Hand-over after the visit to the regional plant protection service

The service sprays terraced fields where tractors can't go. It will tender for an agricultural spraying quadcopter drone: 200 a year for three years. Two-person crews carry it from a pickup and fly it all day.

**What it must do**
- Carry 20 litres of water-based spray, 21.3 kg at most.
- Hover for 10 minutes with a full tank on one battery.
- Give full thrust of at least 1.8 times the loaded weight, for gusts.
- Empty the tank within a 10-minute flight over a 4 m swath.
- Survive a landing with a full tank on one corner of its gear.

**What it must fit**
- The service's own battery packs: 51.8 V, 20 Ah, 165 x 235 x 115 mm, 6.5 kg, with a socket in one long side. One person swaps a pack without tools.
- A locker in the pickup: 1.0 x 0.85 m of floor, 0.7 m high. Packing and unpacking take no tools.
- Two people's lift: no more than 25 kg with the battery and an empty tank.

**Where it works**
- Outdoors and wet, hosed down daily, from -20 to 55 °C.
- District workshops must be able to replace a blade or a damaged arm with hand tools. The tender scores this.

**Money and maker**
- The tender's ceiling is €9,000 with one pack, so our works cost must stay under €5,500.
- We are a machining and assembly shop. We have no laminating room, and all tooling for this product must stay within €80,000.

## Design

### What a full tank asks of four rotors

I budget 22.7 kg for the craft with its battery. With 21.3 kg of spray it weighs 44 kg, or 432 N, so each rotor hovers at 108 N. The gust margin asks for 194 N. I size the arms for 225 N at each hub, and the legs for all 432 N on one foot.

The pack holds 51.8 V x 20 Ah = 1,036 Wh. Ten minutes therefore allow 6.2 kW, or 5.3 kW with 3 Ah kept for landing.

| Choice | Option | At the brief's limits | Result |
|---|---|---|---|
| Rotor | 900 mm | 5.9 kW, 10.5 min, or 8.9 min with 3 Ah kept | taken, though short of ten minutes |
| | 760 mm | 5.9 x 900/760 = 7.0 kW, 8.9 min, or 7.6 min with 3 Ah kept | shorter still |
| Packing | arms fold down | 0.74 x 0.86 m | taken |
| | arms fold sideways toward each other | two 392 mm outer arms in 591 mm between joints | pods collide |
| | arms all fold rearward | about 1.1 m long | misses the locker |
| Battery | sunk in the tank's top | pack centre 363 mm up | taken |
| | on the top plate | empty craft's centre of mass 6.5 x 236/22.7 = 68 mm higher | tips more easily |

The rotors stand 1,019 mm apart across the craft, which leaves 119 mm between tip circles.

### Direct drive, with little torque to spare

| At each rotor | Needed | Available |
|---|---|---|
| Hover, 2,600 rpm | 4.6 N m | 4.6 N m continuous |
| Full thrust, 3,700 rpm | 4.6 x (3,700/2,600)² = 9.3 N m | 10 N m peak |

Four hovering shafts take 4 x 4.6 x 272 rad/s = 5.0 kW. A bought 96 x 16 mm stator and magnet ring drive the propeller without a reducer. Two 6001 bearings carry the shaft, and the upper one passes thrust to a lip in the motor base. The controller sits in a sealed box under the motor, where the downwash cools its lid.

### An arm that thrust holds shut

The fold pin lies level, 29 mm under the tube's axis, so thrust presses the two hinge halves together. At 225 N the moment about the pin is 225 x 0.406 = 91 N m. The upper butt face is 49.5 mm above the pin, which therefore carries 1.8 kN. Over two shear planes of a 6 mm pin that is 33 MPa. The thumb latch on top carries no thrust, only the arm's weight and landing jolts.

The nut is drawn with 6 N m of friction at the pin. Over a quarter turn it absorbs 6 x 1.57 = 9.4 J. The arm's fall is estimated at 9.3 J: pod, rotor and nozzle sink 0.47 m on average, which gives 1.9 x 9.81 x 0.47 = 8.8 J, and tube, hinge and leads add 0.5 J. Each motor drops 0.5 m with its arm, so larger motors that use up the 1.3 kg left in two people's lift would make it 9.3 + 1.3/4 x 9.81 x 0.5 = 10.9 J, and 7 N m would absorb hardly more, 11 J. The nut must therefore be set to 8 N m, or 12.6 J, which isn't in the model yet. Folded, the lamp at the arm's end hangs 486 - 463 = 23 mm above the floor, so the arm can hardly be longer.

The inner tube is 40 x 1.5 mm aluminium. It sees 225 x 0.597 = 134 N m at the outer root clamp, or 80 MPa. The outer tube is carbon, bought finished, and sees 45 MPa at the hinge's mouth.

### Tank, pack and legs as one stack

The tank hangs on four brackets clamped to the legs, and its flanks run parallel to them. The pack drops between the tray's lips with 1.5 mm of play to left and right. It lifts 10 mm to leave rearward through a gap between the tank's shoulders. Hollow rails beside the pack let trapped air out to the neck.

Each leg is a 25 x 1.5 mm tube leaning 19.5 degrees. The one-foot landing bends it with 432 x 0.149 = 64 N m at the socket, or 105 MPa, and compression adds 4 MPa.

### Two hundred a year on a small tooling fund

| Pieces | Material | Process | What it asks of the shape |
|---|---|---|---|
| Centre plates, pump plate | aluminium 6061 | laser | flat, 2 and 4 mm |
| Battery tray | aluminium 5052 | laser, bend | 2 mm inside bends |
| Hinges, pod clamps | aluminium 6061 | extrude, mill | one section along each piece |
| Tank brackets | aluminium 6063 | extrude, mill | one section |
| Controller boxes, lids, hubs | aluminium 6061 | mill | round pocket corners |
| Motor bases, rotor caps | aluminium 6061 | turn, mill | bearing and press seats to ISO fits |
| Inner tubes, legs, skids | aluminium 6061 | saw; inner tubes and skids also drilled | stock tube |
| Tank | HDPE, 3 mm | rotomould | soft corners, 3 degrees of draft in the recess |
| Canopy | ASA, 2 mm | vacuum form | 3 degrees of draft |
| Blades, tee shells | PA6-GF30 | injection mould | draft, split lines |
| Gaskets, bushes, collars | EPDM | die cut | flat rings |

The cost aim and the tooling fund settle several of these:
- A carbon laminate of 3 mm would save less than 0.1 kg a plate, but we would have to buy it in. Aluminium sheet goes straight to the laser.
- Rotomoulding and vacuum forming need one cheap tool each for the two largest skins.
- The skid tee's two shells are alike, so one mould makes all eight. The cross tee follows the leg's lean and needs a left and a right.

Rotomoulded tanks shrink unevenly. Whatever screws to the tank has 9 mm slots for its M5 screws.

### Power and spray across four folds

The battery's two leads enter the centre frame through glands, with enough slack to draw the plug aside. Two power leads from the distribution board and a signal lead from the flight controller run inside each arm to a keyed plug at the fold. The outer tube holds 45 mm of slack, which the fold takes up.

A 12 mm hose feeds a bought diaphragm pump, rated 8 L/min open. Four 8 mm hoses run under the arms to nozzles below the rotors. Each has a push-in connector on its outer arm.

### Building it, and mending it in a district workshop

1. Fit sockets, posts and distribution board to the bottom plate. Lay in the inner tubes and close the top plate.
2. Fit the avionics and the left legs. Slide the tank in from the right, then fit the right legs, cross tubes and skids.
3. Build each pod and clamp it on its outer arm, then join plug, hinge and latch.
4. Add nozzles, hoses and propellers, then canopy and battery.

A blade comes off with its hub plate, which two M6 bolts and four M4 screws hold. An outer arm comes off at one pin, one plug, one hose connector and one hose tie. The pin's friction must then be set again.

An inner tube comes out after its outer arm, once the canopy, the top plate and the upper root clamps are off. Riveting a hinge to a bare tube would take a drill and a rivet tool. The spare tube, sent with the first delivery, therefore comes with its collar and root bush fitted, its inner hinge riveted and the catch pin pressed in. With its bung drawn off, the wired socket measures 2 x (√(8² + 2²) + 3) = 22.5 mm from corner to corner, and passes the bush's 26 mm bore.

### Check against the tender

| Target | Verdict |
|---|---|
| 20 L, 21.3 kg | To be tested: estimated 22.2 L brim-full |
| 10 min hover, full | Missed: the flight controller lands the craft when 3 of the 20 Ah are left, or 87 s of hover at 4 x 31 A, by a pack voltage to be found by test. That allows 10.5 x 17/20 = 8.9 min at 5.9 kW, but 9.7 x 17/20 = 8.2 min if each motor draws 31 A, and 8.2 x (44/46.3)^1.5 = 7.6 min if larger motors bring the craft to 25 kg, or 46.3 kg loaded. Would the service accept ten minutes of spraying, with the tank emptying, instead? At the mean weight of 35.7 kg that should take 4 x 31 x (35.7/44)^1.5 / 6 = 15 of the 17 Ah, to be confirmed in flight |
| Thrust 1.8 times weight | To be tested: 4 x 22 kg / 44 kg = 2.0 expected, or 88/46.3 = 1.9 if larger motors bring the craft to 25 kg. Missed at 55 °C, where the air has 288/328 of its density at 15 °C: 1.9 x 0.88 = 1.7. The larger motors must then reach 3,700 x √(1.8/1.67) = 3,840 rpm, with the blades checked for it, and the service must say whether its packs give some 4 x 31 x (1.8 x 46.3/44)^1.5 / √0.88 = 345 A |
| Tank empty in 10 min | To be tested with the chosen tips: 2 L/min needed, pump rated 8 L/min open |
| 4 m swath | To be tested: nozzles span 1.0 m |
| One-corner landing | To be tested: at rest 109 MPa in a leg loaded at its own foot, against 276 MPa yield; a load on the skid's end, 0.2 m beyond the leg, asks more of the legs and bends the skid with 432 x 0.2 = 86 N m, or 186 MPa, so that it yields at 1.5 times the weight. The touchdown's jolt, the 2 mm bottom plate and the tees' grip must be worked out before release |
| Service's packs, no tools | Met in size and without tools: 165 x 235 mm in a 168 x 238 mm tray, with plug and strap; the plug must still be matched to the service's socket |
| Locker | Met: 0.74 x 0.86 x 0.61 m in 0.85 x 1.0 x 0.7 m, folded by hand, blades turned up along the arms |
| 25 kg | To be weighed with the larger motors and latch switches: 22.7 kg budgeted; a piece-by-piece tally gives 23.7 kg without them |
| Wet, -20 to 55 °C | Missed at 55 °C, where the motors have no margin; the wet and the cold are to be tested |
| Hand-tool repair | Met for blades and complete outer arms, and for inner tubes with the spare that comes ready riveted; that one also needs the top plate off |
| €5,500 works cost | Not costed; served by aluminium plates, the rotomoulded tank and the formed canopy |
| €80,000 tooling | Not costed: ten moulds and forming tools, four extrusion dies, four cutting dies for rubber |
| No laminating | Met: carbon comes as finished tube |

Of these weak spots the first and the third must change; the second and the fourth stay open until the service answers:
- The motors hover at their continuous torque, and about 2% above it at the tallied 23.7 kg, so a 55 °C day leaves no margin. Larger ones must hold more than 4.6 x (25 + 21.3)/44 = 4.8 N m continuously at 55 °C, with the 4.6 N m first measured on a rotor; their added weight will cost hover time, and must stay, with the latch switches, within the 25 - 23.7 = 1.3 kg left for two people's lift.
- The crew must lay each hub across its arm and turn the blades before folding. Would the service take that on, or want a catch that holds each hub there?
- No sensor tells the pilot that a latch is open. The lever lies down on a folded arm too, so a switch on each inner hinge must feel the hook behind its catch pin and keep all motors from starting until the four are shut, which adds a lead along each inner arm. The switch's seat, its sealing and the lead's way into the frame have to be worked out.
- The battery plug is the only hard isolator; in flight the pilot stops the motors by radio. Does the service want a switch within reach clear of the rotors?

The model below has neither the larger motors nor the latch switches. Both must be settled before I release it, and so must the strength of the landing gear and the bottom plate, the pack voltage at which the craft lands, the works cost and the tooling cost.

design.py (build123d, millimetres) builds the pieces and their assembly, and ends with product, the parts list, where each made piece names the folder of its shop programs. Its other words: bodies: what moves as one, the first standing still; joins: how the copies of a body hold; joints: a tree, each at 0 in the pose drawn; stops: copies that meet at the end of a range; springs: their two ends; cables: drawn only; order: each copy with the way it comes from, and how far; show: about six seconds of the product at work; carries: the load of its use; yearly: how many are made in a year; spec: the ratings, loads, sizes and flows of such a product; drives: what moves each axis; tools: tool points with their payload; balances: it walks, flies, swims or balances; tolerances: datums, sizes and fits that matter, by piece. Part 1 of 4:

FILE: design.py
"""Folding four-rotor crop sprayer, 20 litres. The filler neck points to the front, -y."""
import bisect
import functools
import itertools
import math

from build123d import *


CUT = Mode.SUBTRACT
UP = (Align.CENTER, Align.CENTER, Align.MIN)
SIDES = (1, -1)
CORNERS = ((1, -1), (1, 1), (-1, 1), (-1, -1))  # front right, rear right, rear left, front left
PITCH = {2.5: 0.45, 3: 0.5, 4: 0.7, 5: 0.8, 6: 1}  # ISO 261 coarse threads
CLEAR = {2.5: 2.9, 3: 3.4, 4: 4.5, 5: 5.5, 6: 6.6}  # ISO 273 medium holes
EDGE_BREAK = 0.3  # on open edges of pieces too large for the tumbler
RUN_OUT = 24  # by which a loft is longer than its piece

# Arms. Stations run along an arm from where its line meets the centre line.
ARM_Z, ARM_ANGLE, ARM_Y = 515, 46.5, 43
TUBE_D, TUBE_WALL, TUBE_SEAT = 40, 1.5, 40.05
TUBE_START, COLLAR_AT, FOLD_AT, ROTOR_AT = 76, 160, 348, 740
CLIPS_AT, CONNECTOR_AT = (288, 550), (612, -48)
COLLAR_D, COLLAR_T = 62, 6
HOSE_D, HOSE_DROP, SUPPLY_D, SIGNAL_D, LAMP_LEAD_D = 8, 33, 5, 3, 1.4
PLUG_JOINT, PLUG_LOW, PLUG_BODY, PLUG_R, PLUG_CUP = -26, -6, (22, 10, 22), 3, 6  # where a pod's plug meets its socket, from the fold; each half's size
LEAD_Y, LEAD_WAVE = 5.5, (45, 13)  # the slack's half wave and height
BUNG_D, BUNG_T, BUNG_GRIP, BUSH_RING = 37.6, 10, 0.3, (26, 5)  # rubber in the arm's bore: a bung round the socket, and rings that keep the leads off the edges

# Centre frame
PLATE_T, PLATE_GAP = 2, 48
DECK_Z, TOP_Z = ARM_Z - PLATE_GAP / 2, ARM_Z + PLATE_GAP / 2
BELLY_Z, ROOF_Z = DECK_Z - PLATE_T, TOP_Z + PLATE_T
ROOT_AT, ROOT_T, ROOT_W, ROOT_BOLTS, ROOT_GAP = (84, 143), 16, 62, 25.5, 1
POSTS, POST_D, POST_THREAD = [(sx * x, sy * y) for x, y in ((32, 162), (122, 30)) for sx, sy in CORNERS], 7, 10
PDB_SIZE, PDB_HOLES, PDB_LIFT = (100, 96), [(sx * 22, sy * 31) for sx, sy in CORNERS], 15
PDB_BATTERY = [(13.5, 12), (-13.5, 12)]  # plus, minus
PDB_POD = [(43, 15), (43, 28)]  # plus and minus of the rear right pod, mirrored for the others
PDB_AUX = {"pump": (-31, -42), "module": (31, -42)}
BOARD_T, FULL_VOLTS, HOVER_AMPS = 1.6, 58.8, 31  # the charged battery, and one motor's current with a full tank
LEAD_HOLE, GROMMET_BORE, WIRE_HOLE, BATTERY_WIRE_HOLE = 14, 10, 4.4, 5.5
BELLY_HOLES = [(-75, 0), (75, 0)]  # the lowest openings, which also drain the bay
GLAND, GLAND_HOLE, BATTERY_LEAD_D = (16, 1.5, 8), 16.3, 8.5  # M16 glands grip the battery's leads
BATTERY_LEAD_R, BIGHT_ANGLE, BIGHT_R = 27, 40, (45, 27)  # the leads' bends, and the bight of plus and of minus, whose slack lets the plug be drawn
TOP_HOLE, TOP_GROMMET_BORE, TOP_HOLES = 30, 25, [(0, 62), (72, 0), (-72, 0)]
HATCH_Y, HATCH_SIZE, HATCH_R = -53, (92, 50), 12  # fingers reach the fuses and plugs of the distribution board through it
AERIAL_NOTCH = (112, 30)  # how far in it reaches, and its width: the antennas' studs and leads pass it as the canopy lifts
ROOT_PIN = 6  # a dowel in each inner clamp clocks its tube
CLINCH_HOLE = 4.2  # for an M3 self-clinching nut

# Canopy
CANOPY_X, CANOPY_Y, CANOPY_CORNER, CANOPY_WALL, CANOPY_DRAFT, CANOPY_R = 139, 182, 158, 2, 3, 9
EAVES_H, CROWN_H = 67, 100
# Level sections of the roof: a broad brow between two soft ridges, and a back that is full and round.
# height; the brow's y and half width; the ridge's x and y; the hip's x and y; the back's half width and y; the rounding of the brow, of the ridge and of the rest
ROOF_ROWS = [(72, -176, 80, 131, -126, 135, 125, 81, 177, 14, 10, 12),
             (79, -166, 73, 116, -125, 131, 119, 79, 169, 40, 12, 22),
             (87, -152, 59, 95, -122, 121, 107, 72, 152, 50, 13, 32),
             (94, -135, 45, 76, -117, 106, 92, 60, 129, 50, 14, 38),
             (99, -120, 34, 61, -110, 80, 76, 46, 104, 40, 14, 36),
             (103, -100, 22, 42, -92, 46, 44, 24, 62, 24, 12, 22)]
FLUTE_X, FLUTE_W, FLUTE_DEPTH, FLUTE_FADE, CANOPY_SCREW_Y = 65, 18, 4, 7, 183.5
CANOPY_LIP, END_LIP, LIP_T, NOTCH_W, CANOPY_WASHER = 3, 3.5, 1.5, 42, (7, 3, 1.5)  # the lip is wider at both ends, where the screws stand
SQUEEZED, GLUE_LINE = 0.8, 0.1  # what a rubber washer keeps of its thickness; the adhesive under the puck
PUCK_Y, PUCK_D, PUCK_H, PUCK_HOLE, VENT_H, VENT_D, AERIAL_H, AERIAL_HOLE = -85, 50, 14, 8, 36, 5, 37, 6.5

# Landing gear
SKID_X, SKID_Z, SKID_L, SKID_D = 282, 20, 560, 22
SLEEVE_D, SLEEVE_L, SLEEVE_AT = 40, 112, 160
LEG_Y, LEG_LEAN, LEG_D, LEG_WALL, LEG_FOOT = 70, 19.5, 25, 1.5, 21
LEG_TAN, LEG_COS = math.tan(math.radians(LEG_LEAN)), math.cos(math.radians(LEG_LEAN))
LEG_TOP = (BELLY_Z - SKID_Z) / LEG_COS
SOCKET_D, SOCKET_L, SOCKET_FLANGE, SOCKET_FLOOR, SOCKET_BORE = 31, 52, (28, 50, 13), 9, 18
SOCKET_SCREWS, SOCKET_PINCH = [(sx * 7, sy * 20) for sx, sy in CORNERS], (-34, -46)
SOCKET_SAW = (-42.5, -31, 63)  # where the slit runs out: centre and diameter
EAR_OUT, EAR_SCREW, EAR_W, SLIT = 23, 18.5, 13, 1.5
CROSS_Z, CROSS_D, CROSS_STOP, CROSS_MOUTH = 90, 22, 24, 45
TEE_WALL, TEE_EAR, TEE_BOSS, TEE_GAP, TEE_PILOT, SKID_MOUTH, TEE_DRAFT = 3, 4.5, (4, 15), 1, 2.5, 42, 2
SKID_PIP, SKID_HOLE = (5, 2.5), 5.3  # a pip in each shell locks the skid
BRACKET_Z, BRACKET_L, BRACKET_SEAT, BRACKET_FOOT, BRACKET_SCREW, BRACKET_PINCH = 278, 26, 16.5, (36, 4), 27, 7

# Tank
TANK_WALL, TANK_BLEND, TANK_RIM, TANK_TOP, TANK_BELT, TANK_FLOOR, PUMP_SEAT = 3, 3, 10, 348, 249, 120, -168
TANK_FRONT, TANK_REAR = (-186, 256, 11.5), (237.5, 10.7)  # the front's place, height and lean; the rear's place at the top, and its lean
NECK_ROOT, NECK_BLEND, NECK_RISE = -200, 20, 4  # the neck's top rises forward at this angle, so that the air leaves by the cap
tank_side = lambda z: SKID_X - (z - SKID_Z) * LEG_TAN - BRACKET_SEAT / LEG_COS  # the flank is parallel to the legs
tank_front = lambda z: TANK_FRONT[0] + (z - TANK_FRONT[1]) * math.tan(math.radians(TANK_FRONT[2]))
# Level sections of bowl, belt and shoulders. The neck runs down the front as a keel, and fades into the bowl under the pump.
# height; the neck's nose, its half widths at nose and root, its rounding; the front and its half width; the flank and its ends; the rear, and its half width; the corners' rounding
TANK_ROWS = [(115, -8, 9, 20, 6, -7, 29, 41, 8, 52, 70, 27, 19),
             (122, -46, 17, 36, 8, -45, 54, 76, -18, 84, 114, 52, 30),
             (132, -74, 23, 46, 10, -72, 68, 99, -39, 110, 148, 66, 37),
             (145, -96, 30, 54, 12, -94, 77, 115, -59, 134, 178, 76, 42),
             (159, -114, 36, 60, 12, -112, 84, 127, -77, 154, 201, 85, 46),
             (167, -127, 42, 62, 12, -124, 89, 133, -88, 164, 212, 90, 47),
             (172, PUMP_SEAT, 54, 63, 10, -142, 93, 137, -96, 170, 218, 93, 47),
             (186, PUMP_SEAT, 54, 63, 10, -157, 100, 144, -110, 183, 231, 101, 45),
             (205, PUMP_SEAT, 53, 62, 10, -165, 107, 151, -123, 195, 243, 110, 41),
             (213, -177, 50, 61, 15, -170, 110, 152, -128, 199, 247, 114, 38),
             (222, -193, 47, 60, 20, -174, 113, 154, -133, 202, 250, 118, 34),
             (236, -216, 46, 59, 26, -180, 119, 157, -140, 206, 253, 123, 27),
             (245, -231, 46, 58, 30, tank_front(245), 126, tank_side(245), -143, 211, 259, 128, 18),
             (256, -247, 46, 58, 33, tank_front(256), 126, tank_side(256), -143, 211, 257, 128, 18),
             (306, -328, 49, 57, 42, tank_front(306), 123, tank_side(306), -144, 208, 248, 122, 18),
             (316, -342, 51, 57, 44, tank_front(316), 122, tank_side(316), -144, 207, 246, 121, 18),
             (326, -349, 54, 57, 46, tank_front(326), 121, tank_side(326), -144, 206, 244, 120, 18),
             (343, -352, 61, 57, 48, tank_front(343), 118, tank_side(343), -143, 204, 241, 117, 18),
             (347, -348, 58, 54, 45, -165, 116, 145, -140, 202, 239, 113, 17),
             (353, -330, 44, 41, 32, -148, 108, 126, -131, 193, 235, 100, 12)]
TROUGH_X, TROUGH_Y, TROUGH_Z, TROUGH_R, TROUGH_RIM, TROUGH_DRAFT = 120, (-146, 110), 302, 6, 7, 3  # hollow rails beside the battery let the air of the rear shoulders out to the neck
GATE_X, GATE_R = 89, 16  # the battery leaves rearward between the shoulders
CAP_AT, CAP_LEAN, CAP_H, CAP_WALL, CAP_RIBS, CAP_RANGE = (-296, 404), 15, 22, 2.5, 24, 900
NECK_D, NECK_MOUTH, NECK_PITCH, NECK_LIP, NECK_L, NECK_R, CAP_BORE = 97.6, 78, 5, 4.1, 23, 5, 100.4  # a 100 mm neck
NECK_THREAD, CAP_THREAD = (NECK_D - 1, 100, -18.2, 219, 2), (CAP_BORE + 0.6, 98.44, -19.8, 205, 3)  # root, crest, start height and angle, arcs
CAP_D, BORE_DRAFT, THREAD_CREST, THREAD_DRAFT, THREAD_FLANK, THREAD_ARC = 105.6, 0.2, 0.7, 0.03, 30, 190
NECK_STOCK = 0.8  # the neck's thread is moulded that much too large across, and its crest is routed to fit the cap
GASKET_T, GASKET_RING, BREATHER_AT, BREATHER_HOLE = 2, (78.6, 75.6, 1.5), (-18, -4), 8  # the gasket is stretched over a ring in the cap
INSERT_D, INSERT_PITCH, INSERT_L, SPARE_INSERT = 8, 1.25, 10, (82, 328)
INSERT_POCKET = (6.8, 12, 1.5)  # blind pockets take self-tapping inserts, where a moulder could mould them in
INSERT_SLOT = (9, CLEAR[5])  # what is screwed to the tank is slotted for the scatter of its shrinkage
OUTLET_AT, LEVEL_AT, OUTLET_HOLE, OUTLET_D, OUTLET_Z = (-20, 20), (45, 20), 22, 18, TANK_FLOOR - 1.5
TRAY_SIZE, TRAY_T, TRAY_Y, TRAY_SCREWS = (168, 238), 2, -22, [(sx * 95, sy * 67) for sx, sy in CORNERS]  # its size is between its lips
TRAY_BEND, TRAY_EAR = 2, 18
TRAY_LIPS = [(0, 100, 18), (90, 120, 11), (180, 100, 18), (270, 120, 18)]  # side, length and height; the pack lifts over the low one at the rear
TRAY_PAD, TRAY_PAD_X = (13, 200, 1.5), 73
BATTERY_SIZE, BATTERY_Z = (165, 235, 115), TROUGH_Z + TRAY_T + TRAY_PAD[2]
STRAP_W, STRAP_T, STRAP_Z = 20, 1.5, 366
ANCHOR_T, ANCHOR_LUG, ANCHOR_SLOT = 8, (25, 30), (19.5, 4)  # the lug's reach and width; the slot's place and width
BATTERY_LIFT = 10
PUMP_Z, PUMP_PORT, PUMP_PLATE_T, PUMP_PLATE = 141, (-194, 174), 4, (88, 54, 169)
PUMP_UPPER, PUMP_LOWER = (36, 187), (34, 149)
RADAR_X, RADAR_BACK, RADAR_D, RADAR_Z, RADAR_GLAND, TIE_X = 193, 35, 36, (-14, 26), 56, -122  # the radar's case hangs behind its tube, with nothing under its face
RADAR_BAND, RADAR_ARM, RADAR_SCREWS, RADAR_KNOB = (8, 17), (3, 18, 43), [(11, 35), (11, 27)], (-32, 12)  # the clamp's ends; its arm's sides and top; the capped service socket

# Fold. x runs outward from the butt faces.
HINGE_L, HINGE_D, HINGE_BORE, HINGE_SEAT_L = 55, 45, 37, 49
RIDGE_W, RIDGE_H, RIDGE_SLIT, RIDGE_SLIT_L, RIDGE_SCREWS, RIDGE_SCREW_Y = 28.5, 6.5, 1, 38, (4.5, 13), 25
RIVET_X, RIVET_D, RIVET_HOLE = 38, 4, 4.1  # under each half, it clocks and keeps the tube
PIN_AT, PIN_D, PIN_PLAY, LUG_R, HEEL, FORK_DROP = (-14, -29), 6, 0.03, 6.3, 13, 8.5
FORK_PLAY = 0.1  # off the tongue: it lets the friction washers in, and the nut then closes the fork on them
FORK_Y, TONGUE_Y, CHEEK_Y = (9, 14.5), (0, 8 - FORK_PLAY / 2), (6.2, 10)
PIN_L, PIN_HEAD, PIN_THREAD = 30, (10, 4.5), 9.5  # ISO 7379 shoulder screw
FRICTION_D, CONE_WASHER = 12.5, (14, 6.4, 1.5, 1.9)  # the nut is set to 6 N m of friction: the arm's 7.5 J of fall are spent before its stop
LATCH_AT, CATCH_AT, DOWEL_D, DOWEL_HOLE, CHEEK_R = (21, 31), (-10, 31), 4, 3.97, 5
LATCH_W, LATCH_TAIL, LATCH_HEEL, SPRING_X, SPRING_D, SPRING_SEAT, SPRING_TOP = 12, (36, 27), (7, 11), 31, 6, 21.8, 34.5
THUMB_X, THUMB_Z, HUMP_AT, HUMP_R = -20, (40, 44), (22, 42), 7
LINK_W, LINK_GAP, LINK_END, LINK_Z, LINK_TOP, LINK_R = 26, 20.8, 40, (27.5, 34.5), 37.5, 2.6
DRIVE_AT, DRIVE_D, DRIVE_HOLE = (6, 31), 3, 2.98  # the pin by which the lever lifts the link
SPRING_WIRE, FOLD_RANGE, LATCH_PLAY, BUTT_CHAMFER = 0.8, 90, 0.1, 0.5
HOOK_Z, RAMP_H, RAMP_ANGLE = 26, 7, 35

# Pod. x runs outward from the rotor's axis, z up from the tube's axis.
CLAMP_X, CLAMP_D, CLAMP_TOP, CLAMP_FLANGE, CLAMP_SADDLE, FOOT_L = (-52, 43), 46, 23, (31.5, 3), 16, 12
CLAMP_EAR, CLAMP_EAR_X, CLAMP_PINCH, PINCH_Z = (9, -37), (-48, 21), (-42, -14, 14), -27
CLAMP_SLOTS, CLAMP_DOGS, CABLE_WINDOW, TUBE_END = (-30, 19), (-15, 3), (32, 15, 22), 24
DOG_L, DOG_POINT, DOG_HOLE = 6, (2.5, 2.25), 2.6  # ISO 4028 M4: four dog points in the tube's wall clock and keep the pod
CLAMP_SLOT, LENS_SPOT, LENS_HOLE = (19, 7), (5, 0.2), 2.7
MOTOR_SCREWS = [(sx * 30, sy * 27.5) for sx, sy in CORNERS]
BOX_X, BOX_Y, BOX_WALL, BOX_FLOOR, BOX_R, BOSS_R, ROOM_R = (-84, 43), 32.5, 3, 2, 6, 5, 3.2
CORD_D, CORD_GROOVE, CORD_AT = 1.2, (1.5, 0.9), 1.1  # the lid's seal, squeezed by a quarter; its groove, and how far that lies outside the room
WINDOW_R, WINDOW_COLLAR, COLLAR_TOP = 4.5, 1.5, 28  # a collar round the cable window holds the potting
LID_Z, LID_TOP, LID_HOLE, LID_SCREWS = 40.5, 44, 4.3, [(-78, 26), (-78, -26)]
FINS_X, FINS_Y, FINS_TOP, FIN_GAP, FIN_PITCH, FINS_HIP, BOX_CHAMFER = (-83, -54), 22, 49, 3, 5, 3.5, 1.5
ESC_Z, ESC_SCREWS = 39.5, [(-75, 8.5), (-75, -8.5), (35, 17), (35, -17), (-40, 25.5), (-40, -25.5)]  # the last two press the bridge on its thermal pad
ESC_SUPPLY, ESC_SIGNAL, ESC_LAMP = [(32, 7.5), (32, -7.5)], (26.5, 0), (34.5, 0)
PHASES, PHASE_HOLE = [(-37, 15), (-37, 0), (-37, -15)], 8
CAN_D, CAN_Z, RING_BORE, MAGNET_BORE, MAGNETS = 105, (51, 73), 100.6, 97, 42
STATOR_D, STATOR_BORE, STATOR_Z, SLOTS = 96, 56, (54, 70), 36
BASE_D, BASE_RIM, BASE_FOOT_D, BASE_TOP = 102, (48, 50.3), 92, 79
BEARING, BEARINGS_Z, LIP_D, INNER_RING_D = (12, 28, 8), (49, 69), 24, 17.1  # 6001-2RS C3
PRESS_FIT, SHAFT_WASHER = 0.01, (17, 6.4, 3)  # the upper bearing's seat is M7
SLIP_FIT, SPIGOT_TOP, WAVE_SPRING = 0.02, 47, (27.6, 22, 0.4, 0.2)  # the lower bearing floats on a wave spring: diameters, strip, and how far it is drawn into the ring
BASE_VENT_D, BASE_VENTS = 12, [(38, a) for a in (68, 90, 112, 248, 270, 292)]
BASE_BORE_D, BASE_BORES = 8, [(22, a) for a in range(30, 360, 60)]
CAP_RIM, CAP_TOP, CAP_FLAT, CAP_BOSS, CAP_CEILING, REGISTER_Z = 84, 90, 50, (36, 80), 82, 70.5
WINDOWS, WINDOW_Z, WINDOW_CUTTER, WINDOW_CENTRE, CAP_INSIDE = 18, (75, 81), 14, 55, 100
PILOT_D, PILOT_H, CAP_LEAD_IN = 16, 2, 0.4
HUB_SIZE, HUB_SEAT, HUB_TOP, HUB_BLOCK, HUB_SCREWS = (94, 30), 97, 110.5, 15, [(sx * 9, sy * 9) for sx, sy in CORNERS]
HUB_PLATE_T, HUB_SPINE, HUB_CHAMFER = 4, (46, 8, 3), 1.5
PIVOT_X, BUSH_D, WASHER_D, WASHER_T = 32, 10, 28, 1
ROTOR_POSE = (142, 10, 24, 76)
HANDS = ("CW", "CCW", "CW", "CCW")
ROOT_R, ROOT_H, NECK_Y, NECK_X, NECK_H, BLADE_DRAFT = 16, 11.3, 13.5, 20.5, 5.8, 2  # the solid eye bears 2.9 kN at 3,700 rpm with 17 MPa on its net section and 47 at the bore
ROOT_X, ROOT_BOSS, BUSH_PLAY, BUSH_BORE = 1, 17.4, 0.2, 6.2  # the eye's centre, and the boss that bears on the bush
BLADE_RING = (18, 3.5)  # an O-ring round the boss, squeezed by a sixth, gives the pivot its friction
BLADE_Z = HUB_SEAT + WASHER_T + ROOT_H / 2
# radius, leading edge y and z, trailing edge y and z, thickness, edge height
# The blade rises toward its tip, so that its spin balances the thrust's moment at the neck: 30 MPa at most at 3,700 rpm, and no flutter under 4,200 rpm when hot and wet.
BLADE_ROWS = [(52, 13.2, 0, -13.2, 0, 5.6, 5.4), (62, 14.5, 0.8, -16.5, -0.8, 5.6, 4.6), (75, 17, 3.5, -24, -6, 5.5, 3.4),
              (90, 20, 6.5, -35, -12, 5.3, 2), (106, 22, 8.5, -47, -18, 5, 1.6), (150, 23, 10.5, -43, -11.5, 4.9, 1.6),
              (200, 23, 12, -37, -4, 4.8, 1.6), (260, 21, 12.5, -31, 2, 4.7, 1.4), (320, 19, 13, -25, 6, 4.3, 1.2),
              (380, 15, 13.5, -20, 9, 3.3, 1), (425, 10, 14, -16, 11, 2.1, 1), (450, -1, 14, -13, 12.8, 1.5, 1)]
BLADE_CORNER, BLADE_CAMBER = 4, 0.055  # 11 kg of thrust at 2,600 rpm, 22 kg at 3,700
LENS_D, LENS_L, LENS_WALL, LENS_SCREW_X, LENS_FIN = 48, 14, 2.2, 33, 39
LENS_FLAT = 17.2  # the inner face of the tabs
LAMP_D, LAMP_Z, LAMP_SCREWS, LAMP_PLUG = 33, -2.5, [(12, 0), (-12, 0)], (0, -5)
STALK_X, STALK_SCREWS = -14, [(13.3, 5), (-13.3, -5)]  # two M3 on a 28.4 mm circle
MOUNT_FLANGE, MOUNT_D, MOUNT_L, STALK_D, STALK_WALL, STALK_Z = (42, 22, 6), 22, 58, 18, 1, (-65, -148)
STALK_SLEEVE = (4.4, 5, 7, 0.5)  # barrel and flange; it lets the screw tighten on metal
STALK_SLOT, VALVE_Z, NOZZLE_Z = (-110, 34, 10), -164, -182
INLET_Z = (-153, -136)  # the nozzle's push-in socket


def mirrored(half):
    """A whole outline from its right half."""
    return [*half, *[(-a, b) for a, b in reversed(half)]]


def polar(r, angle):
    return r * math.cos(math.radians(angle)), r * math.sin(math.radians(angle))


def rod(d, start, end, at=((0, 0),), plane=Plane.XY, mode=Mode.ADD):
    """Cylinders square to a plane, from one height above it to another."""
    with Locations(plane.offset(min(start, end))), Locations(*at):
        Cylinder(d / 2, abs(end - start), align=UP, mode=mode)


def hole(d, start, end, at=((0, 0),), plane=Plane.XY):
    rod(d, start, end, at, plane, CUT)


def tapped(m, start, end, at=((0, 0),), plane=Plane.XY):
    """A blind thread, with its core hole three pitches deeper."""
    hole(m, start, end, at, plane)
    hole(m - PITCH[m], start, end + math.copysign(3 * PITCH[m], end - start), at, plane)


def slab(x, y, z, mode=Mode.ADD):
    with Locations((sum(x) / 2, sum(y) / 2, sum(z) / 2)):
        Box(abs(x[1] - x[0]), abs(y[1] - y[0]), abs(z[1] - z[0]), mode=mode)


def both(v):
    return -v, v


def spun(*outline, mode=Mode.ADD):
    """An outline of (radius, z), revolved about z."""
    with BuildSketch(Plane.XZ, mode=Mode.PRIVATE) as section:
        Polygon(*outline, align=None)
    revolve(Plane.XZ * section.sketch_local, Axis.Z, mode=mode)


def tube(d, bore, length):
    with BuildPart() as part:
        rod(d, 0, length)
        hole(bore, 0, length)
    return part.part


def creases(solid):
    """The edges at which two faces meet at an angle."""
    beside = {}
    for face in solid.faces():
        for edge in face.edges():
            beside.setdefault(edge, []).append(face)
    return [e for e, faces in beside.items() if len(faces) == 2 and faces[0].normal_at(e @ 0.5).get_angle(faces[1].normal_at(e @ 0.5)) > 3]


def soft_outline(z, half):
    """A level outline as a ring of bends: start, corner and end of each. half lists the corners on the right: x, y, and how far the rounding reaches along the sides."""
    corners, bends = [(Vector(side * x, y, z), reach) for side in (-1, 1) for x, y, reach in half[::side]], []
    for k, (corner, reach) in enumerate(corners):
        neighbours = (corners[k - 1], corners[(k + 1) % len(corners)])
        start, end = [corner + (other - corner) * min(reach / (other - corner).length, 0.8 * reach / (reach + theirs)) for other, theirs in neighbours]
        bends.append((start, corner, end))
    return bends


def flowing(rows, count):
    """That many rows at even steps, with the turns between the given ones rounded. At both ends they run out plumb, to be trimmed."""
    rows = [(rows[0][0] - RUN_OUT, *rows[0][1:]), *rows, (rows[-1][0] + RUN_OUT, *rows[-1][1:])]
    run = [0, *itertools.accumulate(max(abs(v - u) for u, v in zip(a, b)) for a, b in zip(rows, rows[1:]))]
    spots = [(min(bisect.bisect(run, s), len(rows) - 1), s) for s in (run[-1] * k / (count - 1) for k in range(count))]
    rows = [[u + (v - u) * (s - run[i - 1]) / (run[i] - run[i - 1]) for u, v in zip(rows[i - 1], rows[i])] for i, s in spots]
    for _ in range(2):
        rows = [rows[0], *[[(u + 2 * v + w) / 4 for u, v, w in zip(*three)] for three in zip(rows, rows[1:], rows[2:])], rows[-1]]
    return rows


def sculpted(outlines, inset):
    """A smooth loft through outlines, from below; with an inset, the solid whose face lies so far inside it."""
    def spot(bend, t):
        return bend[0] * (1 - t) ** 2 + bend[1] * 2 * t * (1 - t) + bend[2] * t ** 2

    def sunk(bend, below, above, t):
        out = ((bend[1] - bend[0]) * (1 - t) + (bend[2] - bend[1]) * t).cross(spot(above, t) - spot(below, t)).normalized()
        return spot(bend, t) - out * inset

    steps, sections = [0, 0.25, 0.5, 0.75, 1], []
    for three in zip(outlines, outlines[:1] + outlines, outlines[1:] + outlines[-1:]):
        bends = [[sunk(*bend, t) for t in steps] for bend in zip(*three)]
        sections.append(Wire([edge for bend, after in zip(bends, bends[1:] + bends) for edge in (Edge.make_spline(bend, parameters=steps), Edge.make_line(bend[-1], after[0]))]))
    return Solid.make_loft(sections)


def to_plan(station, across, corner):
    """Where a point of an arm lies in plan."""
    c, s = polar(1, ARM_ANGLE)
    return corner[0] * (station * c - across * s), corner[1] * (ARM_Y + station * s + across * c)


def octagon(grow, ends=0):
    """The canopy's footprint, grown all round and by more at both ends."""
    c, s = polar(1, ARM_ANGLE)
    x, y, reach = CANOPY_X + grow, CANOPY_Y + grow + ends, CANOPY_CORNER + grow
    a, b = (reach - (y - ARM_Y) * s) / c, ARM_Y + (reach - x * c) / s
    return mirrored([(a, -y), (x, -b), (x, b), (a, y)])


ROOT_HOLES = [to_plan(s, w, c) for c in CORNERS for s in ROOT_AT for w in both(ROOT_BOLTS)]
SOCKET_X = SKID_X - (BELLY_Z - SKID_Z) * LEG_TAN
SOCKET_HOLES = [(sx * (SOCKET_X + x), sy * LEG_Y + y) for sx, sy in CORNERS for x, y in SOCKET_SCREWS]
CANOPY_HOLES = [(sx * FLUTE_X, sy * CANOPY_SCREW_Y) for sx, sy in CORNERS]


# ---------------------------------------------------------------- centre frame

def make_bottom_plate():
    with BuildPart() as plate:
        with BuildSketch() as outline:
            Polygon(*octagon(CANOPY_LIP + 1, END_LIP), align=None)
            with Locations(*[Pos(to_plan(COLLAR_AT + 10, 0, c)) * Rot(0, 0, c[0] * c[1] * ARM_ANGLE) for c in CORNERS]):
                Rectangle(20, 120, mode=CUT)
            fillet(outline.vertices(), 5)
        extrude(amount=PLATE_T)
        chamfer(plate.edges().filter_by(Plane.XY), EDGE_BREAK)
        hole(CLEAR[5], 0, PLATE_T, ROOT_HOLES)
        hole(CLEAR[4], 0, PLATE_T, SOCKET_HOLES)
        hole(CLEAR[3], 0, PLATE_T, POSTS + PDB_HOLES)
        hole(LEAD_HOLE, 0, PLATE_T, BELLY_HOLES)
        hole(GLAND_HOLE, 0, PLATE_T, PDB_BATTERY)
        hole(CLINCH_HOLE, 0, PLATE_T, CANOPY_HOLES)
    return plate.part


def hatch(grow=0):
    with BuildSketch() as opening:
        with Locations((0, HATCH_Y)):
            RectangleRounded(HATCH_SIZE[0] + 2 * grow, HATCH_SIZE[1] + 2 * grow, HATCH_R + grow)
    return opening.sketch


def make_top_plate():
    with BuildPart() as plate:
        with BuildSketch() as outline:
            Polygon(*octagon(-6.5), align=None)
            with Locations(*[(x, 0) for x in both(CANOPY_X)]):
                Rectangle(2 * (CANOPY_X - AERIAL_NOTCH[0]), AERIAL_NOTCH[1], mode=CUT)
            fillet(outline.vertices(), 5)
            add(hatch(), mode=CUT)
            with Locations(*CANOPY_HOLES):
                Circle(FLUTE_W / 2 + FLUTE_DEPTH, mode=CUT)
        extrude(amount=PLATE_T)
        hole(CLEAR[5], 0, PLATE_T, ROOT_HOLES)
        hole(CLEAR[3], 0, PLATE_T, POSTS)
        hole(TOP_HOLE, 0, PLATE_T, TOP_HOLES)
    return plate.part


def make_root_clamp():
    """Half of a tube clamp; the tube runs along x."""
    with BuildPart() as clamp:
        slab(both(ROOT_T / 2), both(ROOT_W / 2), (ROOT_GAP / 2, PLATE_GAP / 2))
        hole(TUBE_D, -ROOT_T, ROOT_T, plane=Plane.YZ)
        hole(CLEAR[5], 0, PLATE_GAP, [(0, y) for y in both(ROOT_BOLTS)])
        hole(DOWEL_HOLE, 0, PLATE_GAP)
    return clamp.part


def make_post():
    with BuildPart() as post:
        rod(POST_D, 0, PLATE_GAP)
        chamfer(post.edges().filter_by(GeomType.CIRCLE), 0.4)
        tapped(3, 0, POST_THREAD)
        tapped(3, PLATE_GAP, PLATE_GAP - POST_THREAD)
    return post.part


@functools.cache
def canopy_outlines():
    lean, walls, outlines = math.tan(math.radians(CANOPY_DRAFT)), [], []
    for h in (-15, EAVES_H):
        (a, y), (x, b) = octagon(-h * lean)[:2]
        walls.append((h, y, a, x, b, x, -b, a, -y, CANOPY_R, CANOPY_R, CANOPY_R))
    for h, brow, brow_x, ridge_x, ridge_y, hip_x, hip_y, back_x, back, brow_round, ridge_round, rest in flowing(walls + ROOF_ROWS, 56):
        flutes = []
        for y in (brow, back):  # they run straight up the end walls, and fade out where the roof falls back
            fallen = (CANOPY_Y - h * lean - abs(y)) / FLUTE_FADE
            depth, spread = FLUTE_DEPTH * max(0, 1 - fallen), 1 / (1 + (fallen / 3) ** 3) + fallen / 100
            flutes.append([((FLUTE_X + k * FLUTE_W / 2) * spread, y - math.copysign(depth, y) * (k == 0), FLUTE_W / 4) for k in (-1, 0, 1)])
        outlines.append(soft_outline(h, [*flutes[0], (brow_x, brow, brow_round), (ridge_x, ridge_y, ridge_round), (hip_x, hip_y, rest), (back_x, back, rest), *flutes[1][::-1]]))
    return outlines


@functools.cache
def canopy_form(inset):
    """The solid inside the canopy's outer face (inset 0) or its inner face, from the deck up."""
    with BuildPart() as form:
        add(sculpted(canopy_outlines(), inset))
        slab(both(2 * CANOPY_X), both(2 * CANOPY_Y), (0, CROWN_H - inset), Mode.INTERSECT)
    return form.part


def canopy_lip():
    with BuildSketch() as lip:
        Polygon(*octagon(CANOPY_LIP, END_LIP), align=None)
        fillet(lip.vertices(), CANOPY_R + CANOPY_LIP)
    return lip.sketch


def make_canopy():
    skin, room = canopy_form(0), canopy_form(CANOPY_WALL)
    with BuildPart() as canopy:
        add(skin)
        extrude(canopy_lip(), LIP_T)
        add(room, mode=CUT)
        for c in CORNERS:
            notch = Plane((*to_plan(CANOPY_CORNER, 0, c), 0), x_dir=(0, 0, 1), z_dir=(c[0] * polar(1, ARM_ANGLE)[0], c[1] * polar(1, ARM_ANGLE)[1], 0))
            with BuildSketch(notch):
                SlotCenterToCenter(PLATE_GAP, NOTCH_W)
            extrude(amount=10, both=True, mode=CUT)
        hole(CLEAR[3], 0, CANOPY_WALL + 1, CANOPY_HOLES)
        hole(PUCK_HOLE, CROWN_H - 5, CROWN_H + 1, [(0, PUCK_Y)])
        hole(VENT_D, CANOPY_Y - 10, CANOPY_Y, [(0, VENT_H)], Plane.XZ)
        for side in SIDES:
            hole(AERIAL_HOLE, -5, 2, plane=Plane(aerial_seat(side)))
    return canopy.part


def aerial_seat(side):
    """On the canopy's side wall, z outward."""
    return Rot(0, 0, 90 - 90 * side) * Pos(CANOPY_X - AERIAL_H * math.tan(math.radians(CANOPY_DRAFT)), 0, AERIAL_H) * Rot(0, 90 - CANOPY_DRAFT, 0)


def make_arm_collar():
    return tube(COLLAR_D, TUBE_D - 0.5, COLLAR_T)


def make_distribution_board():
    with BuildPart() as board:
        with BuildSketch():
            RectangleRounded(*PDB_SIZE, 4)
        extrude(amount=BOARD_T)
        hole(3.2, 0, BOARD_T, PDB_HOLES)
        hole(BATTERY_WIRE_HOLE, 0, BOARD_T, PDB_BATTERY)
        hole(WIRE_HOLE, 0, BOARD_T, [(sx * x, sy * y) for x, y in PDB_POD for sx, sy in CORNERS])
    return board.part


# ---------------------------------------------------------------- landing gear

def pinch_holes(x, heights):
    """Clearance through one ear and an M3 thread through the other."""
    hole(CLEAR[3], 0, EAR_W, [(x, z) for z in heights], Plane.XZ)
    hole(3, -EAR_W, 0, [(x, z) for z in heights], Plane.XZ)


def make_leg_socket():
    """z runs up the leg, x outward; the origin lies on the plate's underside."""
    seat = Plane(Rot(0, LEG_LEAN, 0))
    with BuildPart() as socket:
        with BuildSketch(Plane.XY.offset(-SOCKET_FLANGE[2])):
            RectangleRounded(SOCKET_FLANGE[0] + 4, SOCKET_FLANGE[1], 5)
        extrude(amount=2 * SOCKET_FLANGE[2])
        with BuildSketch(Plane.XY.offset(-SOCKET_L)) as barrel:
            Circle(SOCKET_D / 2)
            Rectangle(EAR_OUT, EAR_W, align=(Align.MAX, Align.CENTER))
            fillet(barrel.vertices().filter_by(lambda v: -EAR_OUT + 1 < v.X < 0), 5.5)
        extrude(amount=SOCKET_L - SOCKET_FLANGE[2])
        slab((-EAR_OUT, -16), both(EAR_W / 2), (-SOCKET_FLANGE[2], 0), CUT)
        split(bisect_by=seat, keep=Keep.BOTTOM)
        hole(LEG_D + 0.05, -SOCKET_L, -SOCKET_FLOOR)
        hole(SOCKET_BORE, -SOCKET_L, 10)
        slab((-EAR_OUT, SOCKET_SAW[0] + SOCKET_SAW[2] / 2), both(SLIT / 2), (-SOCKET_L, SOCKET_SAW[1]), CUT)
        hole(SOCKET_SAW[2], -SLIT / 2, SLIT / 2, [SOCKET_SAW[:2]], Plane.XZ)
        pinch_holes(-EAR_SCREW, SOCKET_PINCH)
        hole(4, -20, 0, SOCKET_SCREWS, seat)
    return socket.part


def make_leg():
    return tube(LEG_D, LEG_D - 2 * LEG_WALL, LEG_TOP - SOCKET_FLOOR - LEG_FOOT)


def make_skid():
    with BuildPart() as skid:
        rod(SKID_D, *both(SKID_L / 2))
        hole(SKID_D - 2 * LEG_WALL, *both(SKID_L / 2))
        chamfer(skid.edges().filter_by(GeomType.CIRCLE), EDGE_BREAK)
        hole(SKID_HOLE, *both(SKID_D), [(0, z) for z in both(LEG_Y)], Plane.YZ)
    return skid.part


def make_skid_sleeve():
    return tube(SLEEVE_D, SKID_D - 2, SLEEVE_L)


CROSS_HALF = SKID_X - (CROSS_Z - SKID_Z) * LEG_TAN - CROSS_STOP


def make_cross_tube():
    return tube(CROSS_D, CROSS_D - 3, 2 * CROSS_HALF)


# through tube, its sleeve's ends, its lean; branch tube, its stop and mouth
CROSS_TEE = (LEG_D, (-24, 28), LEG_LEAN, CROSS_D, CROSS_STOP, CROSS_MOUTH)
SKID_TEE = (SKID_D, (-26, 26), 0, LEG_D, LEG_FOOT, SKID_MOUTH)


def tee_screws(through, ends, lean, branch, stop, mouth):
    """One through each ear, from opposite sides, and a bolt through the boss that the branch's tube stops on: x, z and half the grip."""
    return [*[(mouth - TEE_EAR - 1, s * (branch / 2 + TEE_WALL + 2.5), EAR_W / 2) for s in SIDES], (stop - TEE_BOSS[0], 0, TEE_BOSS[1])]


def tee_half(sizes, side):
    """One shell of a split tee, on that side of y = 0: the sleeve stands near z, the branch along x."""
    through, ends, lean, branch, stop, mouth = sizes
    sleeve, (*ears, boss) = Plane(Rot(0, lean, 0)), tee_screws(*sizes)
    with BuildPart() as half:
        rod(through + 2 * TEE_WALL, *ends, plane=sleeve)
        with BuildSketch(Plane.XZ):
            with Locations(Rot(0, 0, -lean) * Pos(0, sum(ends) / 2)):
                Rectangle(2 * through, ends[1] - ends[0])
        extrude(amount=through, taper=1, mode=Mode.INTERSECT)
        rod(branch + 2 * TEE_WALL, 0, mouth, plane=Plane.YZ)
        with BuildSketch(Plane.XZ):
            with Locations((ears[0][0], 0)):
                SlotCenterToCenter(2 * ears[0][1], 2 * TEE_EAR, rotation=90)
        extrude(amount=EAR_W / 2, taper=TEE_DRAFT)
        hole(through, -70, 70, plane=sleeve)
        hole(branch, TEE_WALL, mouth, plane=Plane.YZ)
        with Locations(Pos(boss[0], -branch / 2) * Rot(90, 0, 0)):
            Cone(TEE_BOSS[0], TEE_BOSS[0] - 0.2, TEE_BOSS[1] - branch / 2, align=UP)
            Cone(TEE_BOSS[0], TEE_BOSS[0] - 0.25, branch / 2, align=UP, rotation=(180, 0, 0))
        with Locations(Pos(boss[0], -TEE_BOSS[1]) * Rot(90, 0, 0)):
            Cone(TEE_BOSS[0] - 0.2, TEE_BOSS[0] + 0.2, 2, align=UP, mode=CUT)
        clear, pilot = ears[::-side]
        hole(TEE_PILOT, 0, EAR_W, [pilot[:2]], Plane.XZ)
        with Locations(*[Pos(x, 0, z) * Rot(90, 0, 0) for x, z, grip in (clear, boss)]):
            Cone(1.8, 1.6, TEE_BOSS[1] + 1, align=UP, mode=CUT)
        split(bisect_by=Plane(Pos(mouth) * Rot(0, 0, -1) * Rot(0, 90, 0)), keep=Keep.BOTTOM)
        split(bisect_by=Plane.XZ.offset(TEE_GAP / 2), keep=Keep.TOP)
        if side > 0:
            mirror(about=Plane.XZ, mode=Mode.REPLACE)
    return half.part


def make_cross_tee_left():
    return tee_half(CROSS_TEE, -1)


def make_cross_tee_right():
    return tee_half(CROSS_TEE, 1)


def make_skid_tee():
    shell, (d, high) = tee_half(SKID_TEE, -1), SKID_PIP
    with BuildPart() as half:
        add(shell)
        with Locations(Pos(0, -SKID_D / 2 - 0.5) * Rot(-90, 0, 0)):
            Cone(d / 2, d / 2 - 0.15, high + 0.5, align=UP)
    return half.part


def bracket_section():
    """The leg runs along z; the ears point outward, +x, and the foot lies on the tank."""
    with BuildSketch() as section:
        Circle(SOCKET_D / 2)
        Rectangle(EAR_OUT, EAR_W, align=(Align.MIN, Align.CENTER))
        with Locations((-BRACKET_SEAT, -8)):
            Rectangle(BRACKET_FOOT[1], BRACKET_FOOT[0] + 8, align=(Align.MIN, Align.MIN))
        fillet(section.vertices().filter_by(lambda v: v.X > 10 or v.Y > 30), 1)
        Circle((LEG_D + 0.1) / 2, mode=CUT)
    return section.sketch


def make_tank_bracket():
    with BuildPart() as bracket:
        extrude(bracket_section(), BRACKET_L / 2, both=True)
        slab((0, EAR_OUT), both(SLIT / 2), both(BRACKET_L), CUT)
        pinch_holes(EAR_SCREW, both(BRACKET_PINCH))
        with BuildSketch(Plane.YZ):
            with Locations((BRACKET_SCREW, 0)):
                SlotOverall(*INSERT_SLOT)
        extrude(amount=-BRACKET_SEAT, mode=CUT)
    return bracket.part


# ---------------------------------------------------------------- tank

CAP_PLACE = Pos(0, *CAP_AT) * Rot(CAP_LEAN, 0, 0)


def leg_place(corner, z):
    """On a leg's axis at that height: z up the leg, x outward."""
    return Pos(0, corner[1] * LEG_Y) * Rot(0, 0, 90 - 90 * corner[0]) * Pos(SKID_X - (z - SKID_Z) * LEG_TAN, 0, z) * Rot(0, -LEG_LEAN, 0)


BRACKETS = [leg_place(c, BRACKET_Z) * Rot(90 - 90 * c[0] * c[1], 0, 0) for c in CORNERS]
# the inserts' mouths, z outward
SIDE_INSERTS = [b * Pos(-BRACKET_SEAT, BRACKET_SCREW) * Rot(0, 90, 0) for b in BRACKETS]
TRAY_INSERTS = [Pos(x, TRAY_Y + y, TROUGH_Z) for x, y in TRAY_SCREWS]
PUMP_INSERTS = [Pos(x, PUMP_SEAT, PUMP_UPPER[1]) * Rot(90, 0, 0) for x in both(PUMP_UPPER[0])]
SPARE_INSERTS = [Pos(x, tank_front(SPARE_INSERT[1]), SPARE_INSERT[1]) * Rot(90 - TANK_FRONT[2], 0, 0) for x in both(SPARE_INSERT[0])]
INSERTS = SIDE_INSERTS + TRAY_INSERTS + PUMP_INSERTS + SPARE_INSERTS


def neck_rise(y):
    return max(NECK_ROOT - y, 0) * math.tan(math.radians(NECK_RISE))


@functools.cache
def tank_outlines():
    outlines = []
    for z, nose, at_nose, at_root, nose_round, front, front_x, flank, flank_front, flank_rear, rear, rear_x, corner in flowing(TANK_ROWS, 100):
        half = [(at_nose, nose, nose_round), (at_root, front, NECK_BLEND), (front_x, front, corner), (flank, flank_front, corner), (flank, flank_rear, corner), (rear_x, rear, corner)]
        share = max(0, min((z - TANK_BELT) / (TANK_TOP - TANK_BELT), 1, (TANK_ROWS[-1][0] + RUN_OUT - z) / RUN_OUT))
        outlines.append([[p + Vector(0, 0, share * neck_rise(p.Y)) for p in bend] for bend in soft_outline(z, half)])
    return outlines


def recess(inset):
    """The room for the battery and its way out at the rear, grown by inset."""
    (front, rear), floor = TROUGH_Y, TROUGH_Z - inset
    x, gate = TROUGH_X + inset, GATE_X + inset
    with BuildPart() as room:
        with BuildSketch(Plane.XY.offset(floor)) as plan:
            Polygon(*mirrored([(x, front - inset), (x, rear + inset), (gate, rear + inset), (gate, 300)]), align=None)
            fillet(plan.vertices().filter_by(lambda v: abs(v.X) > gate + 1), GATE_R - 4 + inset)
            fillet(plan.vertices().filter_by(lambda v: abs(abs(v.X) - gate) < 0.01 and v.Y < 200), GATE_R - inset)
        extrude(amount=TANK_TOP + 10 - floor, taper=-TROUGH_DRAFT)
        fillet(room.edges().group_by(Axis.Z)[0].filter_by(lambda e: e.center().Y < 299), TROUGH_R + inset)
    return room.part.solid()


def tank_deck(inset):
    """The flats that trim the loft: floor, rear, top and the battery's recess."""
    rear, lean = TANK_REAR
    with BuildPart() as deck:
        with BuildSketch(Plane.YZ) as side:
            Polygon((-400, TANK_FLOOR), (rear + (TANK_TOP - TANK_FLOOR) * math.tan(math.radians(lean)), TANK_FLOOR), (rear, TANK_TOP), (NECK_ROOT, TANK_TOP), (-400, TANK_TOP + neck_rise(-400)), align=None)
            if inset:
                offset(amount=-inset)
            fillet(side.vertices().filter_by(lambda v: v.X > 0 and v.Y > TANK_BELT), TANK_RIM - inset)
        extrude(amount=250, both=True)
        add(recess(inset), mode=CUT)
        fillet([e for e in creases(deck.part) if abs(e.center().X) < 200 and e.center().Z > TANK_BELT and e.center().Y > NECK_ROOT + 1], TROUGH_RIM - inset)
    return deck.part


@functools.cache
def tank_form(inset):
    """The solid inside the tank's outer face (inset 0) or its inner face."""
    body = (sculpted(tank_outlines(), inset) & tank_deck(inset)).solid()
    with BuildPart() as spout:  # it leans under the cap and stands plumb below, so that it draws
        with BuildSketch(Plane(CAP_PLACE * Rot(0, 0, 235)).offset(-NECK_L)) as bend:
            Circle(NECK_D / 2 - inset)
        extrude(amount=NECK_L - NECK_LIP - inset)
        fillet(spout.edges().filter_by(GeomType.CIRCLE).sort_by(Axis.Z)[-1], NECK_R - inset)
        extrude(bend.sketch, NECK_D, dir=(0, 0, -1))
        split(bisect_by=Plane.XY.offset(TANK_TOP - 2 * TANK_WALL), keep=Keep.TOP)
    with BuildPart() as form:
        add(body)
        add(spout.part)
        fillet([e for e in new_edges(body, spout.part, combined=form.part) if e.center().Z > TANK_TOP - TANK_WALL], TANK_BLEND + inset)
    return form.part.solid()


def ridge_width(crest, d):
    """Of a thread's ridge, at that diameter."""
    return THREAD_CREST + abs(crest - d) * math.tan(math.radians(THREAD_FLANK))


def ridge(root, crest, z, angle, count, stock=0):
    """A right-hand bottle thread, as a row of arcs. With stock, its flanks run on past the crest."""
    spread, rise = ridge_width(crest, root) / 2, NECK_PITCH * THREAD_ARC / 360
    tip, land = (crest + stock) / 2, (THREAD_CREST - stock * math.tan(math.radians(THREAD_FLANK))) / 2
    with BuildPart(mode=Mode.PRIVATE) as arc:
        with BuildSketch(Plane.XZ):
            Polygon((root / 2, -spread), (tip + THREAD_DRAFT, -land), (tip, land), (root / 2, spread), align=None)
        sweep(path=Edge.make_helix(NECK_PITCH, rise, crest / 2), is_frenet=True)
    return [Pos(0, 0, z + k * rise) * Rot(0, 0, angle + THREAD_ARC * k) * arc.part.solid() for k in range(count)]


def tank_skin(stock=0):
    return tank_form(0).fuse(*[CAP_PLACE * arc for arc in ridge(*NECK_THREAD, stock)])


def insert_bosses(wall):
    """The inserts' pockets (wall 0), or the blind bosses that the melt builds round them."""
    with BuildPart() as boss:
        r, end = INSERT_POCKET[0] / 2 + wall, -INSERT_POCKET[1] - wall
        spun((0, end), (r, end), *([(r, -1.5 * wall), (r + 0.7 * wall, -wall / 2), (0, -wall / 2)] if wall else [(r, 2), (0, 2)]))
        fillet(boss.edges().group_by(Axis.Z)[0], INSERT_POCKET[2] + 1.4 * wall)
    return [place * boss.part.solid() for place in INSERTS]


def make_tank():
    skin, room = tank_skin().cut(*insert_bosses(0)), tank_form(TANK_WALL).cut(*insert_bosses(TANK_WALL))
    with BuildPart() as tank:
        add(skin)
        add(room, mode=CUT)
        hole(NECK_MOUTH, -12, 0, plane=Plane(CAP_PLACE))
        hole(OUTLET_HOLE, TANK_FLOOR - 1, TANK_FLOOR + 5, [OUTLET_AT, LEVEL_AT])
    return tank.part


def make_filler_cap():
    """The top face is z = 0."""
    bore, outer = CAP_BORE / 2, CAP_D / 2
    with BuildPart() as cap:
        spun((0, -0.5), (outer - 8, -0.5), (outer - 7, 0), (outer - 2, 0), (outer - 0.4, -1.6), (outer, -CAP_H), (bore, -CAP_H), (bore - BORE_DRAFT, -CAP_WALL), (0, -CAP_WALL))
        add(Pos(0, 0, -CAP_WALL - GASKET_RING[2]) * tube(*GASKET_RING))
        with BuildSketch(Plane.XY.offset(-CAP_H)):
            with PolarLocations(outer, CAP_RIBS):
                Rectangle(3, 4.5)
        extrude(amount=CAP_H - 5, taper=1.5)
        hole(BREATHER_HOLE, -5, 1, [BREATHER_AT])
        add(ridge(*CAP_THREAD))
    return cap.part

def make_cap_gasket():
    return tube(NECK_D, NECK_MOUTH, GASKET_T)


def tray_floor():
    """The flat of the tray, as far as its bends."""
    with BuildSketch() as floor:
        RectangleRounded(TRAY_SIZE[0] - 2 * TRAY_BEND - 6, TRAY_SIZE[1] - 2 * TRAY_BEND - 6, 10)
        for side, length, high in TRAY_LIPS:
            with Locations(Rot(0, 0, side)):
                Rectangle(TRAY_SIZE[side // 90 % 2] / 2 - TRAY_BEND, length, align=(Align.MIN, Align.CENTER))
        with Locations(*{(0, y) for x, y in TRAY_SCREWS}):
            SlotCenterToCenter(2 * TRAY_SCREWS[0][0], TRAY_EAR)
        for side in SIDES:
            with Locations(*[(side * 36, y) for y in range(-80, 81, 20)]):
                SlotOverall(62, 9, rotation=side * 25, mode=CUT)
        with Locations(*[Pos(x, y) * Rot(0, 0, math.degrees(math.atan2(y, x))) for x, y in TRAY_SCREWS]):
            SlotOverall(*INSERT_SLOT, mode=CUT)
    return floor.sketch


def make_battery_tray():
    rise = TRAY_BEND + TRAY_T
    with BuildPart() as tray:
        extrude(tray_floor(), TRAY_T)
        for side, length, high in TRAY_LIPS:
            with BuildSketch(Plane(Rot(0, 0, side) * Pos(TRAY_SIZE[side // 90 % 2] / 2 - TRAY_BEND, 0, rise) * Rot(90, 0, 0))):
                Circle(rise)
                Circle(TRAY_BEND, mode=CUT)
                Rectangle(rise, rise, align=(Align.MIN, Align.MAX), mode=Mode.INTERSECT)
                with Locations((TRAY_BEND, 0)):
                    Rectangle(TRAY_T, high - rise, align=(Align.MIN, Align.MIN))
            extrude(amount=length / 2, both=True)
    return tray.part


def anchor_outline():
    """The leg runs along z; the ears point outward, +x, and the strap's lug inward."""
    with BuildSketch() as outline:
        Circle(SOCKET_D / 2)
        Rectangle(EAR_OUT, EAR_W, align=(Align.MIN, Align.CENTER))
        Rectangle(*ANCHOR_LUG, align=(Align.MAX, Align.CENTER))
        fillet(outline.vertices().filter_by(lambda v: v.X < -20 or 10 < v.X < 20), 3.2)
        Circle((LEG_D + 0.1) / 2, mode=CUT)
        with Locations((-ANCHOR_SLOT[0], 0)):
            SlotCenterToCenter(STRAP_W, ANCHOR_SLOT[1], rotation=90, mode=CUT)
    return outline.sketch


def make_strap_anchor():
    with BuildPart() as anchor:
        extrude(anchor_outline(), ANCHOR_T / 2, both=True)
        slab((0, EAR_OUT), both(SLIT / 2), both(ANCHOR_T), CUT)
        pinch_holes(EAR_SCREW, [0])
    return anchor.part


def make_pump_plate():
    """y is the height above the floor."""
    with BuildPart() as plate:
        with BuildSketch() as outline:
            with Locations((0, PUMP_PLATE[2])):
                Rectangle(*PUMP_PLATE[:2])
            with Locations((0, PUMP_Z)):
                Circle(27, mode=CUT)
            fillet(outline.vertices(), 3)
            with Locations(*[(x, PUMP_UPPER[1]) for x in both(PUMP_UPPER[0])]):
                SlotOverall(*INSERT_SLOT, mode=CUT)
        extrude(amount=PUMP_PLATE_T)
        hole(4, 0, PUMP_PLATE_T, [(x, PUMP_LOWER[1]) for x in both(PUMP_LOWER[0])])
    return plate.part


# ---------------------------------------------------------------- fold

HINGE_TOP = HINGE_D / 2


def hinge_section(lugs, drop):
    """The extruded section of a hinge half: sleeve, side ridges, a pair of rails above, and the fork's or the tongue's below."""
    with BuildSketch() as section:
        Circle(HINGE_D / 2)
        RectangleRounded(2 * RIDGE_W, 2 * RIDGE_H, 1)
        with Locations((0, HINGE_TOP - 2)):
            Rectangle(2 * CHEEK_Y[0], 4)
        with Locations((0, -HINGE_TOP + 2)):
            Rectangle(2 * lugs[1], 4)
        for side in SIDES:
            with Locations((side * sum(CHEEK_Y) / 2, 15)):
                Rectangle(CHEEK_Y[1] - CHEEK_Y[0], LATCH_AT[1] + CHEEK_R - 15, align=(Align.CENTER, Align.MIN))
            with Locations((side * sum(lugs) / 2, -15)):
                Rectangle(lugs[1] - lugs[0], drop - PIN_AT[1] - 15, align=(Align.CENTER, Align.MAX))
        Circle(HINGE_BORE / 2, mode=CUT)
    return section.sketch


def hinge_side(way):
    """What is kept of the rails, seen from the side; way is 1 for the outer half and -1 for the inner."""
    (px, pz), (cx, cz), low = PIN_AT, LATCH_AT if way > 0 else CATCH_AT, PIN_AT[1] - (HEEL if way > 0 else FORK_DROP)
    with BuildSketch() as side:
        with Locations((way * HINGE_L / 2, 0)):
            Rectangle(HINGE_L, HINGE_D)
        Polygon((cx - 8, HINGE_TOP), (cx + 8 if way > 0 else 0, HINGE_TOP), (cx + 5, cz + CHEEK_R), (cx - 5, cz + CHEEK_R), align=None)
        if way > 0:
            heel = px - (-HINGE_TOP - pz)
            Polygon((heel, low), (-8, low), (16, -HINGE_TOP), (0, -HINGE_TOP), (0, pz + LUG_R), (px, pz + LUG_R), (heel, pz), align=None)
            with Locations(PIN_AT):
                Circle(LUG_R)
        else:
            Polygon((px - 10, -HINGE_TOP), (px - 6, low), (px + 6, low), (0, -HINGE_TOP), align=None)
        fillet([v for v in side.vertices() if abs(v.Y) > abs(pz) + 2 and v.X > px - 6.2], 3)
        fillet([v for v in side.vertices() if abs(abs(v.Y) - HINGE_TOP) < 0.01 and 1 < abs(v.X) < HINGE_L - 1], 5.5)
    return side.sketch


def hinge_half(way, lugs, drop):
    mouth = way * HINGE_L
    screws = [(mouth - way * x, y) for x in RIDGE_SCREWS for y in both(RIDGE_SCREW_Y)]
    with BuildPart() as half:
        extrude(Plane.YZ * hinge_section(lugs, drop), HINGE_L, both=True)
        extrude(Plane.XZ * hinge_side(way), RIDGE_W + 1, both=True, mode=Mode.INTERSECT)
        hole(TUBE_SEAT, mouth, mouth - way * HINGE_SEAT_L, plane=Plane.YZ)
        with Locations(Pos(mouth - way * 0.5) * Rot(0, way * 90, 0)):
            Cone(TUBE_SEAT / 2, TUBE_SEAT / 2 + 0.5, 0.5, align=UP, mode=CUT)
        with Locations(Rot(0, way * 90, 0)):
            Cone(HINGE_BORE / 2 + BUTT_CHAMFER, HINGE_BORE / 2, BUTT_CHAMFER, align=UP, mode=CUT)
        slab((mouth, mouth - way * RIDGE_SLIT_L), both(RIDGE_W), both(RIDGE_SLIT / 2), CUT)
        hole(CLEAR[3], 0, RIDGE_H, screws)
        hole(3, -RIDGE_H, 0, screws)
        hole(RIVET_HOLE, -HINGE_TOP, 0, [(way * RIVET_X, 0)])
        hole(PIN_D, -RIDGE_W, RIDGE_W, [PIN_AT], Plane.XZ)
        hole(DOWEL_HOLE, -RIDGE_W, RIDGE_W, [LATCH_AT if way > 0 else CATCH_AT], Plane.XZ)
        if way > 0:
            hole(SPRING_D + 1, SPRING_SEAT, HINGE_TOP, [(SPRING_X, 0)])
    return half.part


def make_inner_hinge():
    return hinge_half(-1, FORK_Y, FORK_DROP)


def make_outer_hinge():
    return hinge_half(1, TONGUE_Y, HEEL)


def latch_outline():
    """A thumb lever on a hump. Its heel rests on the outer hinge, also while the arm is folded, and its tail stops it when it is lifted."""
    (tx, tz), (low, high), (hx, hz), deck = LATCH_TAIL, THUMB_Z, HUMP_AT, SPRING_TOP + 2
    with BuildSketch() as outline:
        with BuildLine():
            Polyline((hx + HUMP_R, hz), (hx + HUMP_R, deck), (tx, deck), (tx, tz), (LATCH_AT[0] + 6, tz), (LATCH_AT[0] + 4, tz - 1), (LATCH_HEEL[1] + 3, tz - 1), (LATCH_HEEL[1], HINGE_TOP),
                     (LATCH_HEEL[0], HINGE_TOP), (DRIVE_AT[0] - 4, DRIVE_AT[1] - 2), (DRIVE_AT[0] - 4, low - 1), (THUMB_X, low), (THUMB_X, high + 0.5), (2, high - 1), Vector(HUMP_AT) + polar(HUMP_R, 110))
            RadiusArc(Vector(HUMP_AT) + polar(HUMP_R, 110), (hx + HUMP_R, hz), HUMP_R)
        make_face()
        near = lambda *points: [v for v in outline.vertices() if any(math.dist((v.X, v.Y), p) < 0.01 for p in points)]
        fillet(near((hx + HUMP_R, deck), (LATCH_HEEL[1] + 3, tz - 1), (DRIVE_AT[0] - 4, low - 1)), LINK_R)
        fillet(near((2, high - 1)), 30)
        fillet(near((THUMB_X, low), (THUMB_X, high + 0.5), (tx, deck)), 1)
    return outline.sketch


def make_latch():
    with BuildPart() as latch:
        extrude(Plane.XZ * latch_outline(), LATCH_W / 2, both=True)
        hole(DOWEL_D + 0.05, -LATCH_W, LATCH_W, [LATCH_AT], Plane.XZ)
        hole(DRIVE_HOLE, -LATCH_W, LATCH_W, [DRIVE_AT], Plane.XZ)
        hole(SPRING_D + 1, LATCH_TAIL[1] - 1, SPRING_TOP, [(SPRING_X, 0)])
    return latch.part


HOOK_X = CATCH_AT[0] - DOWEL_D / 2 - LATCH_PLAY
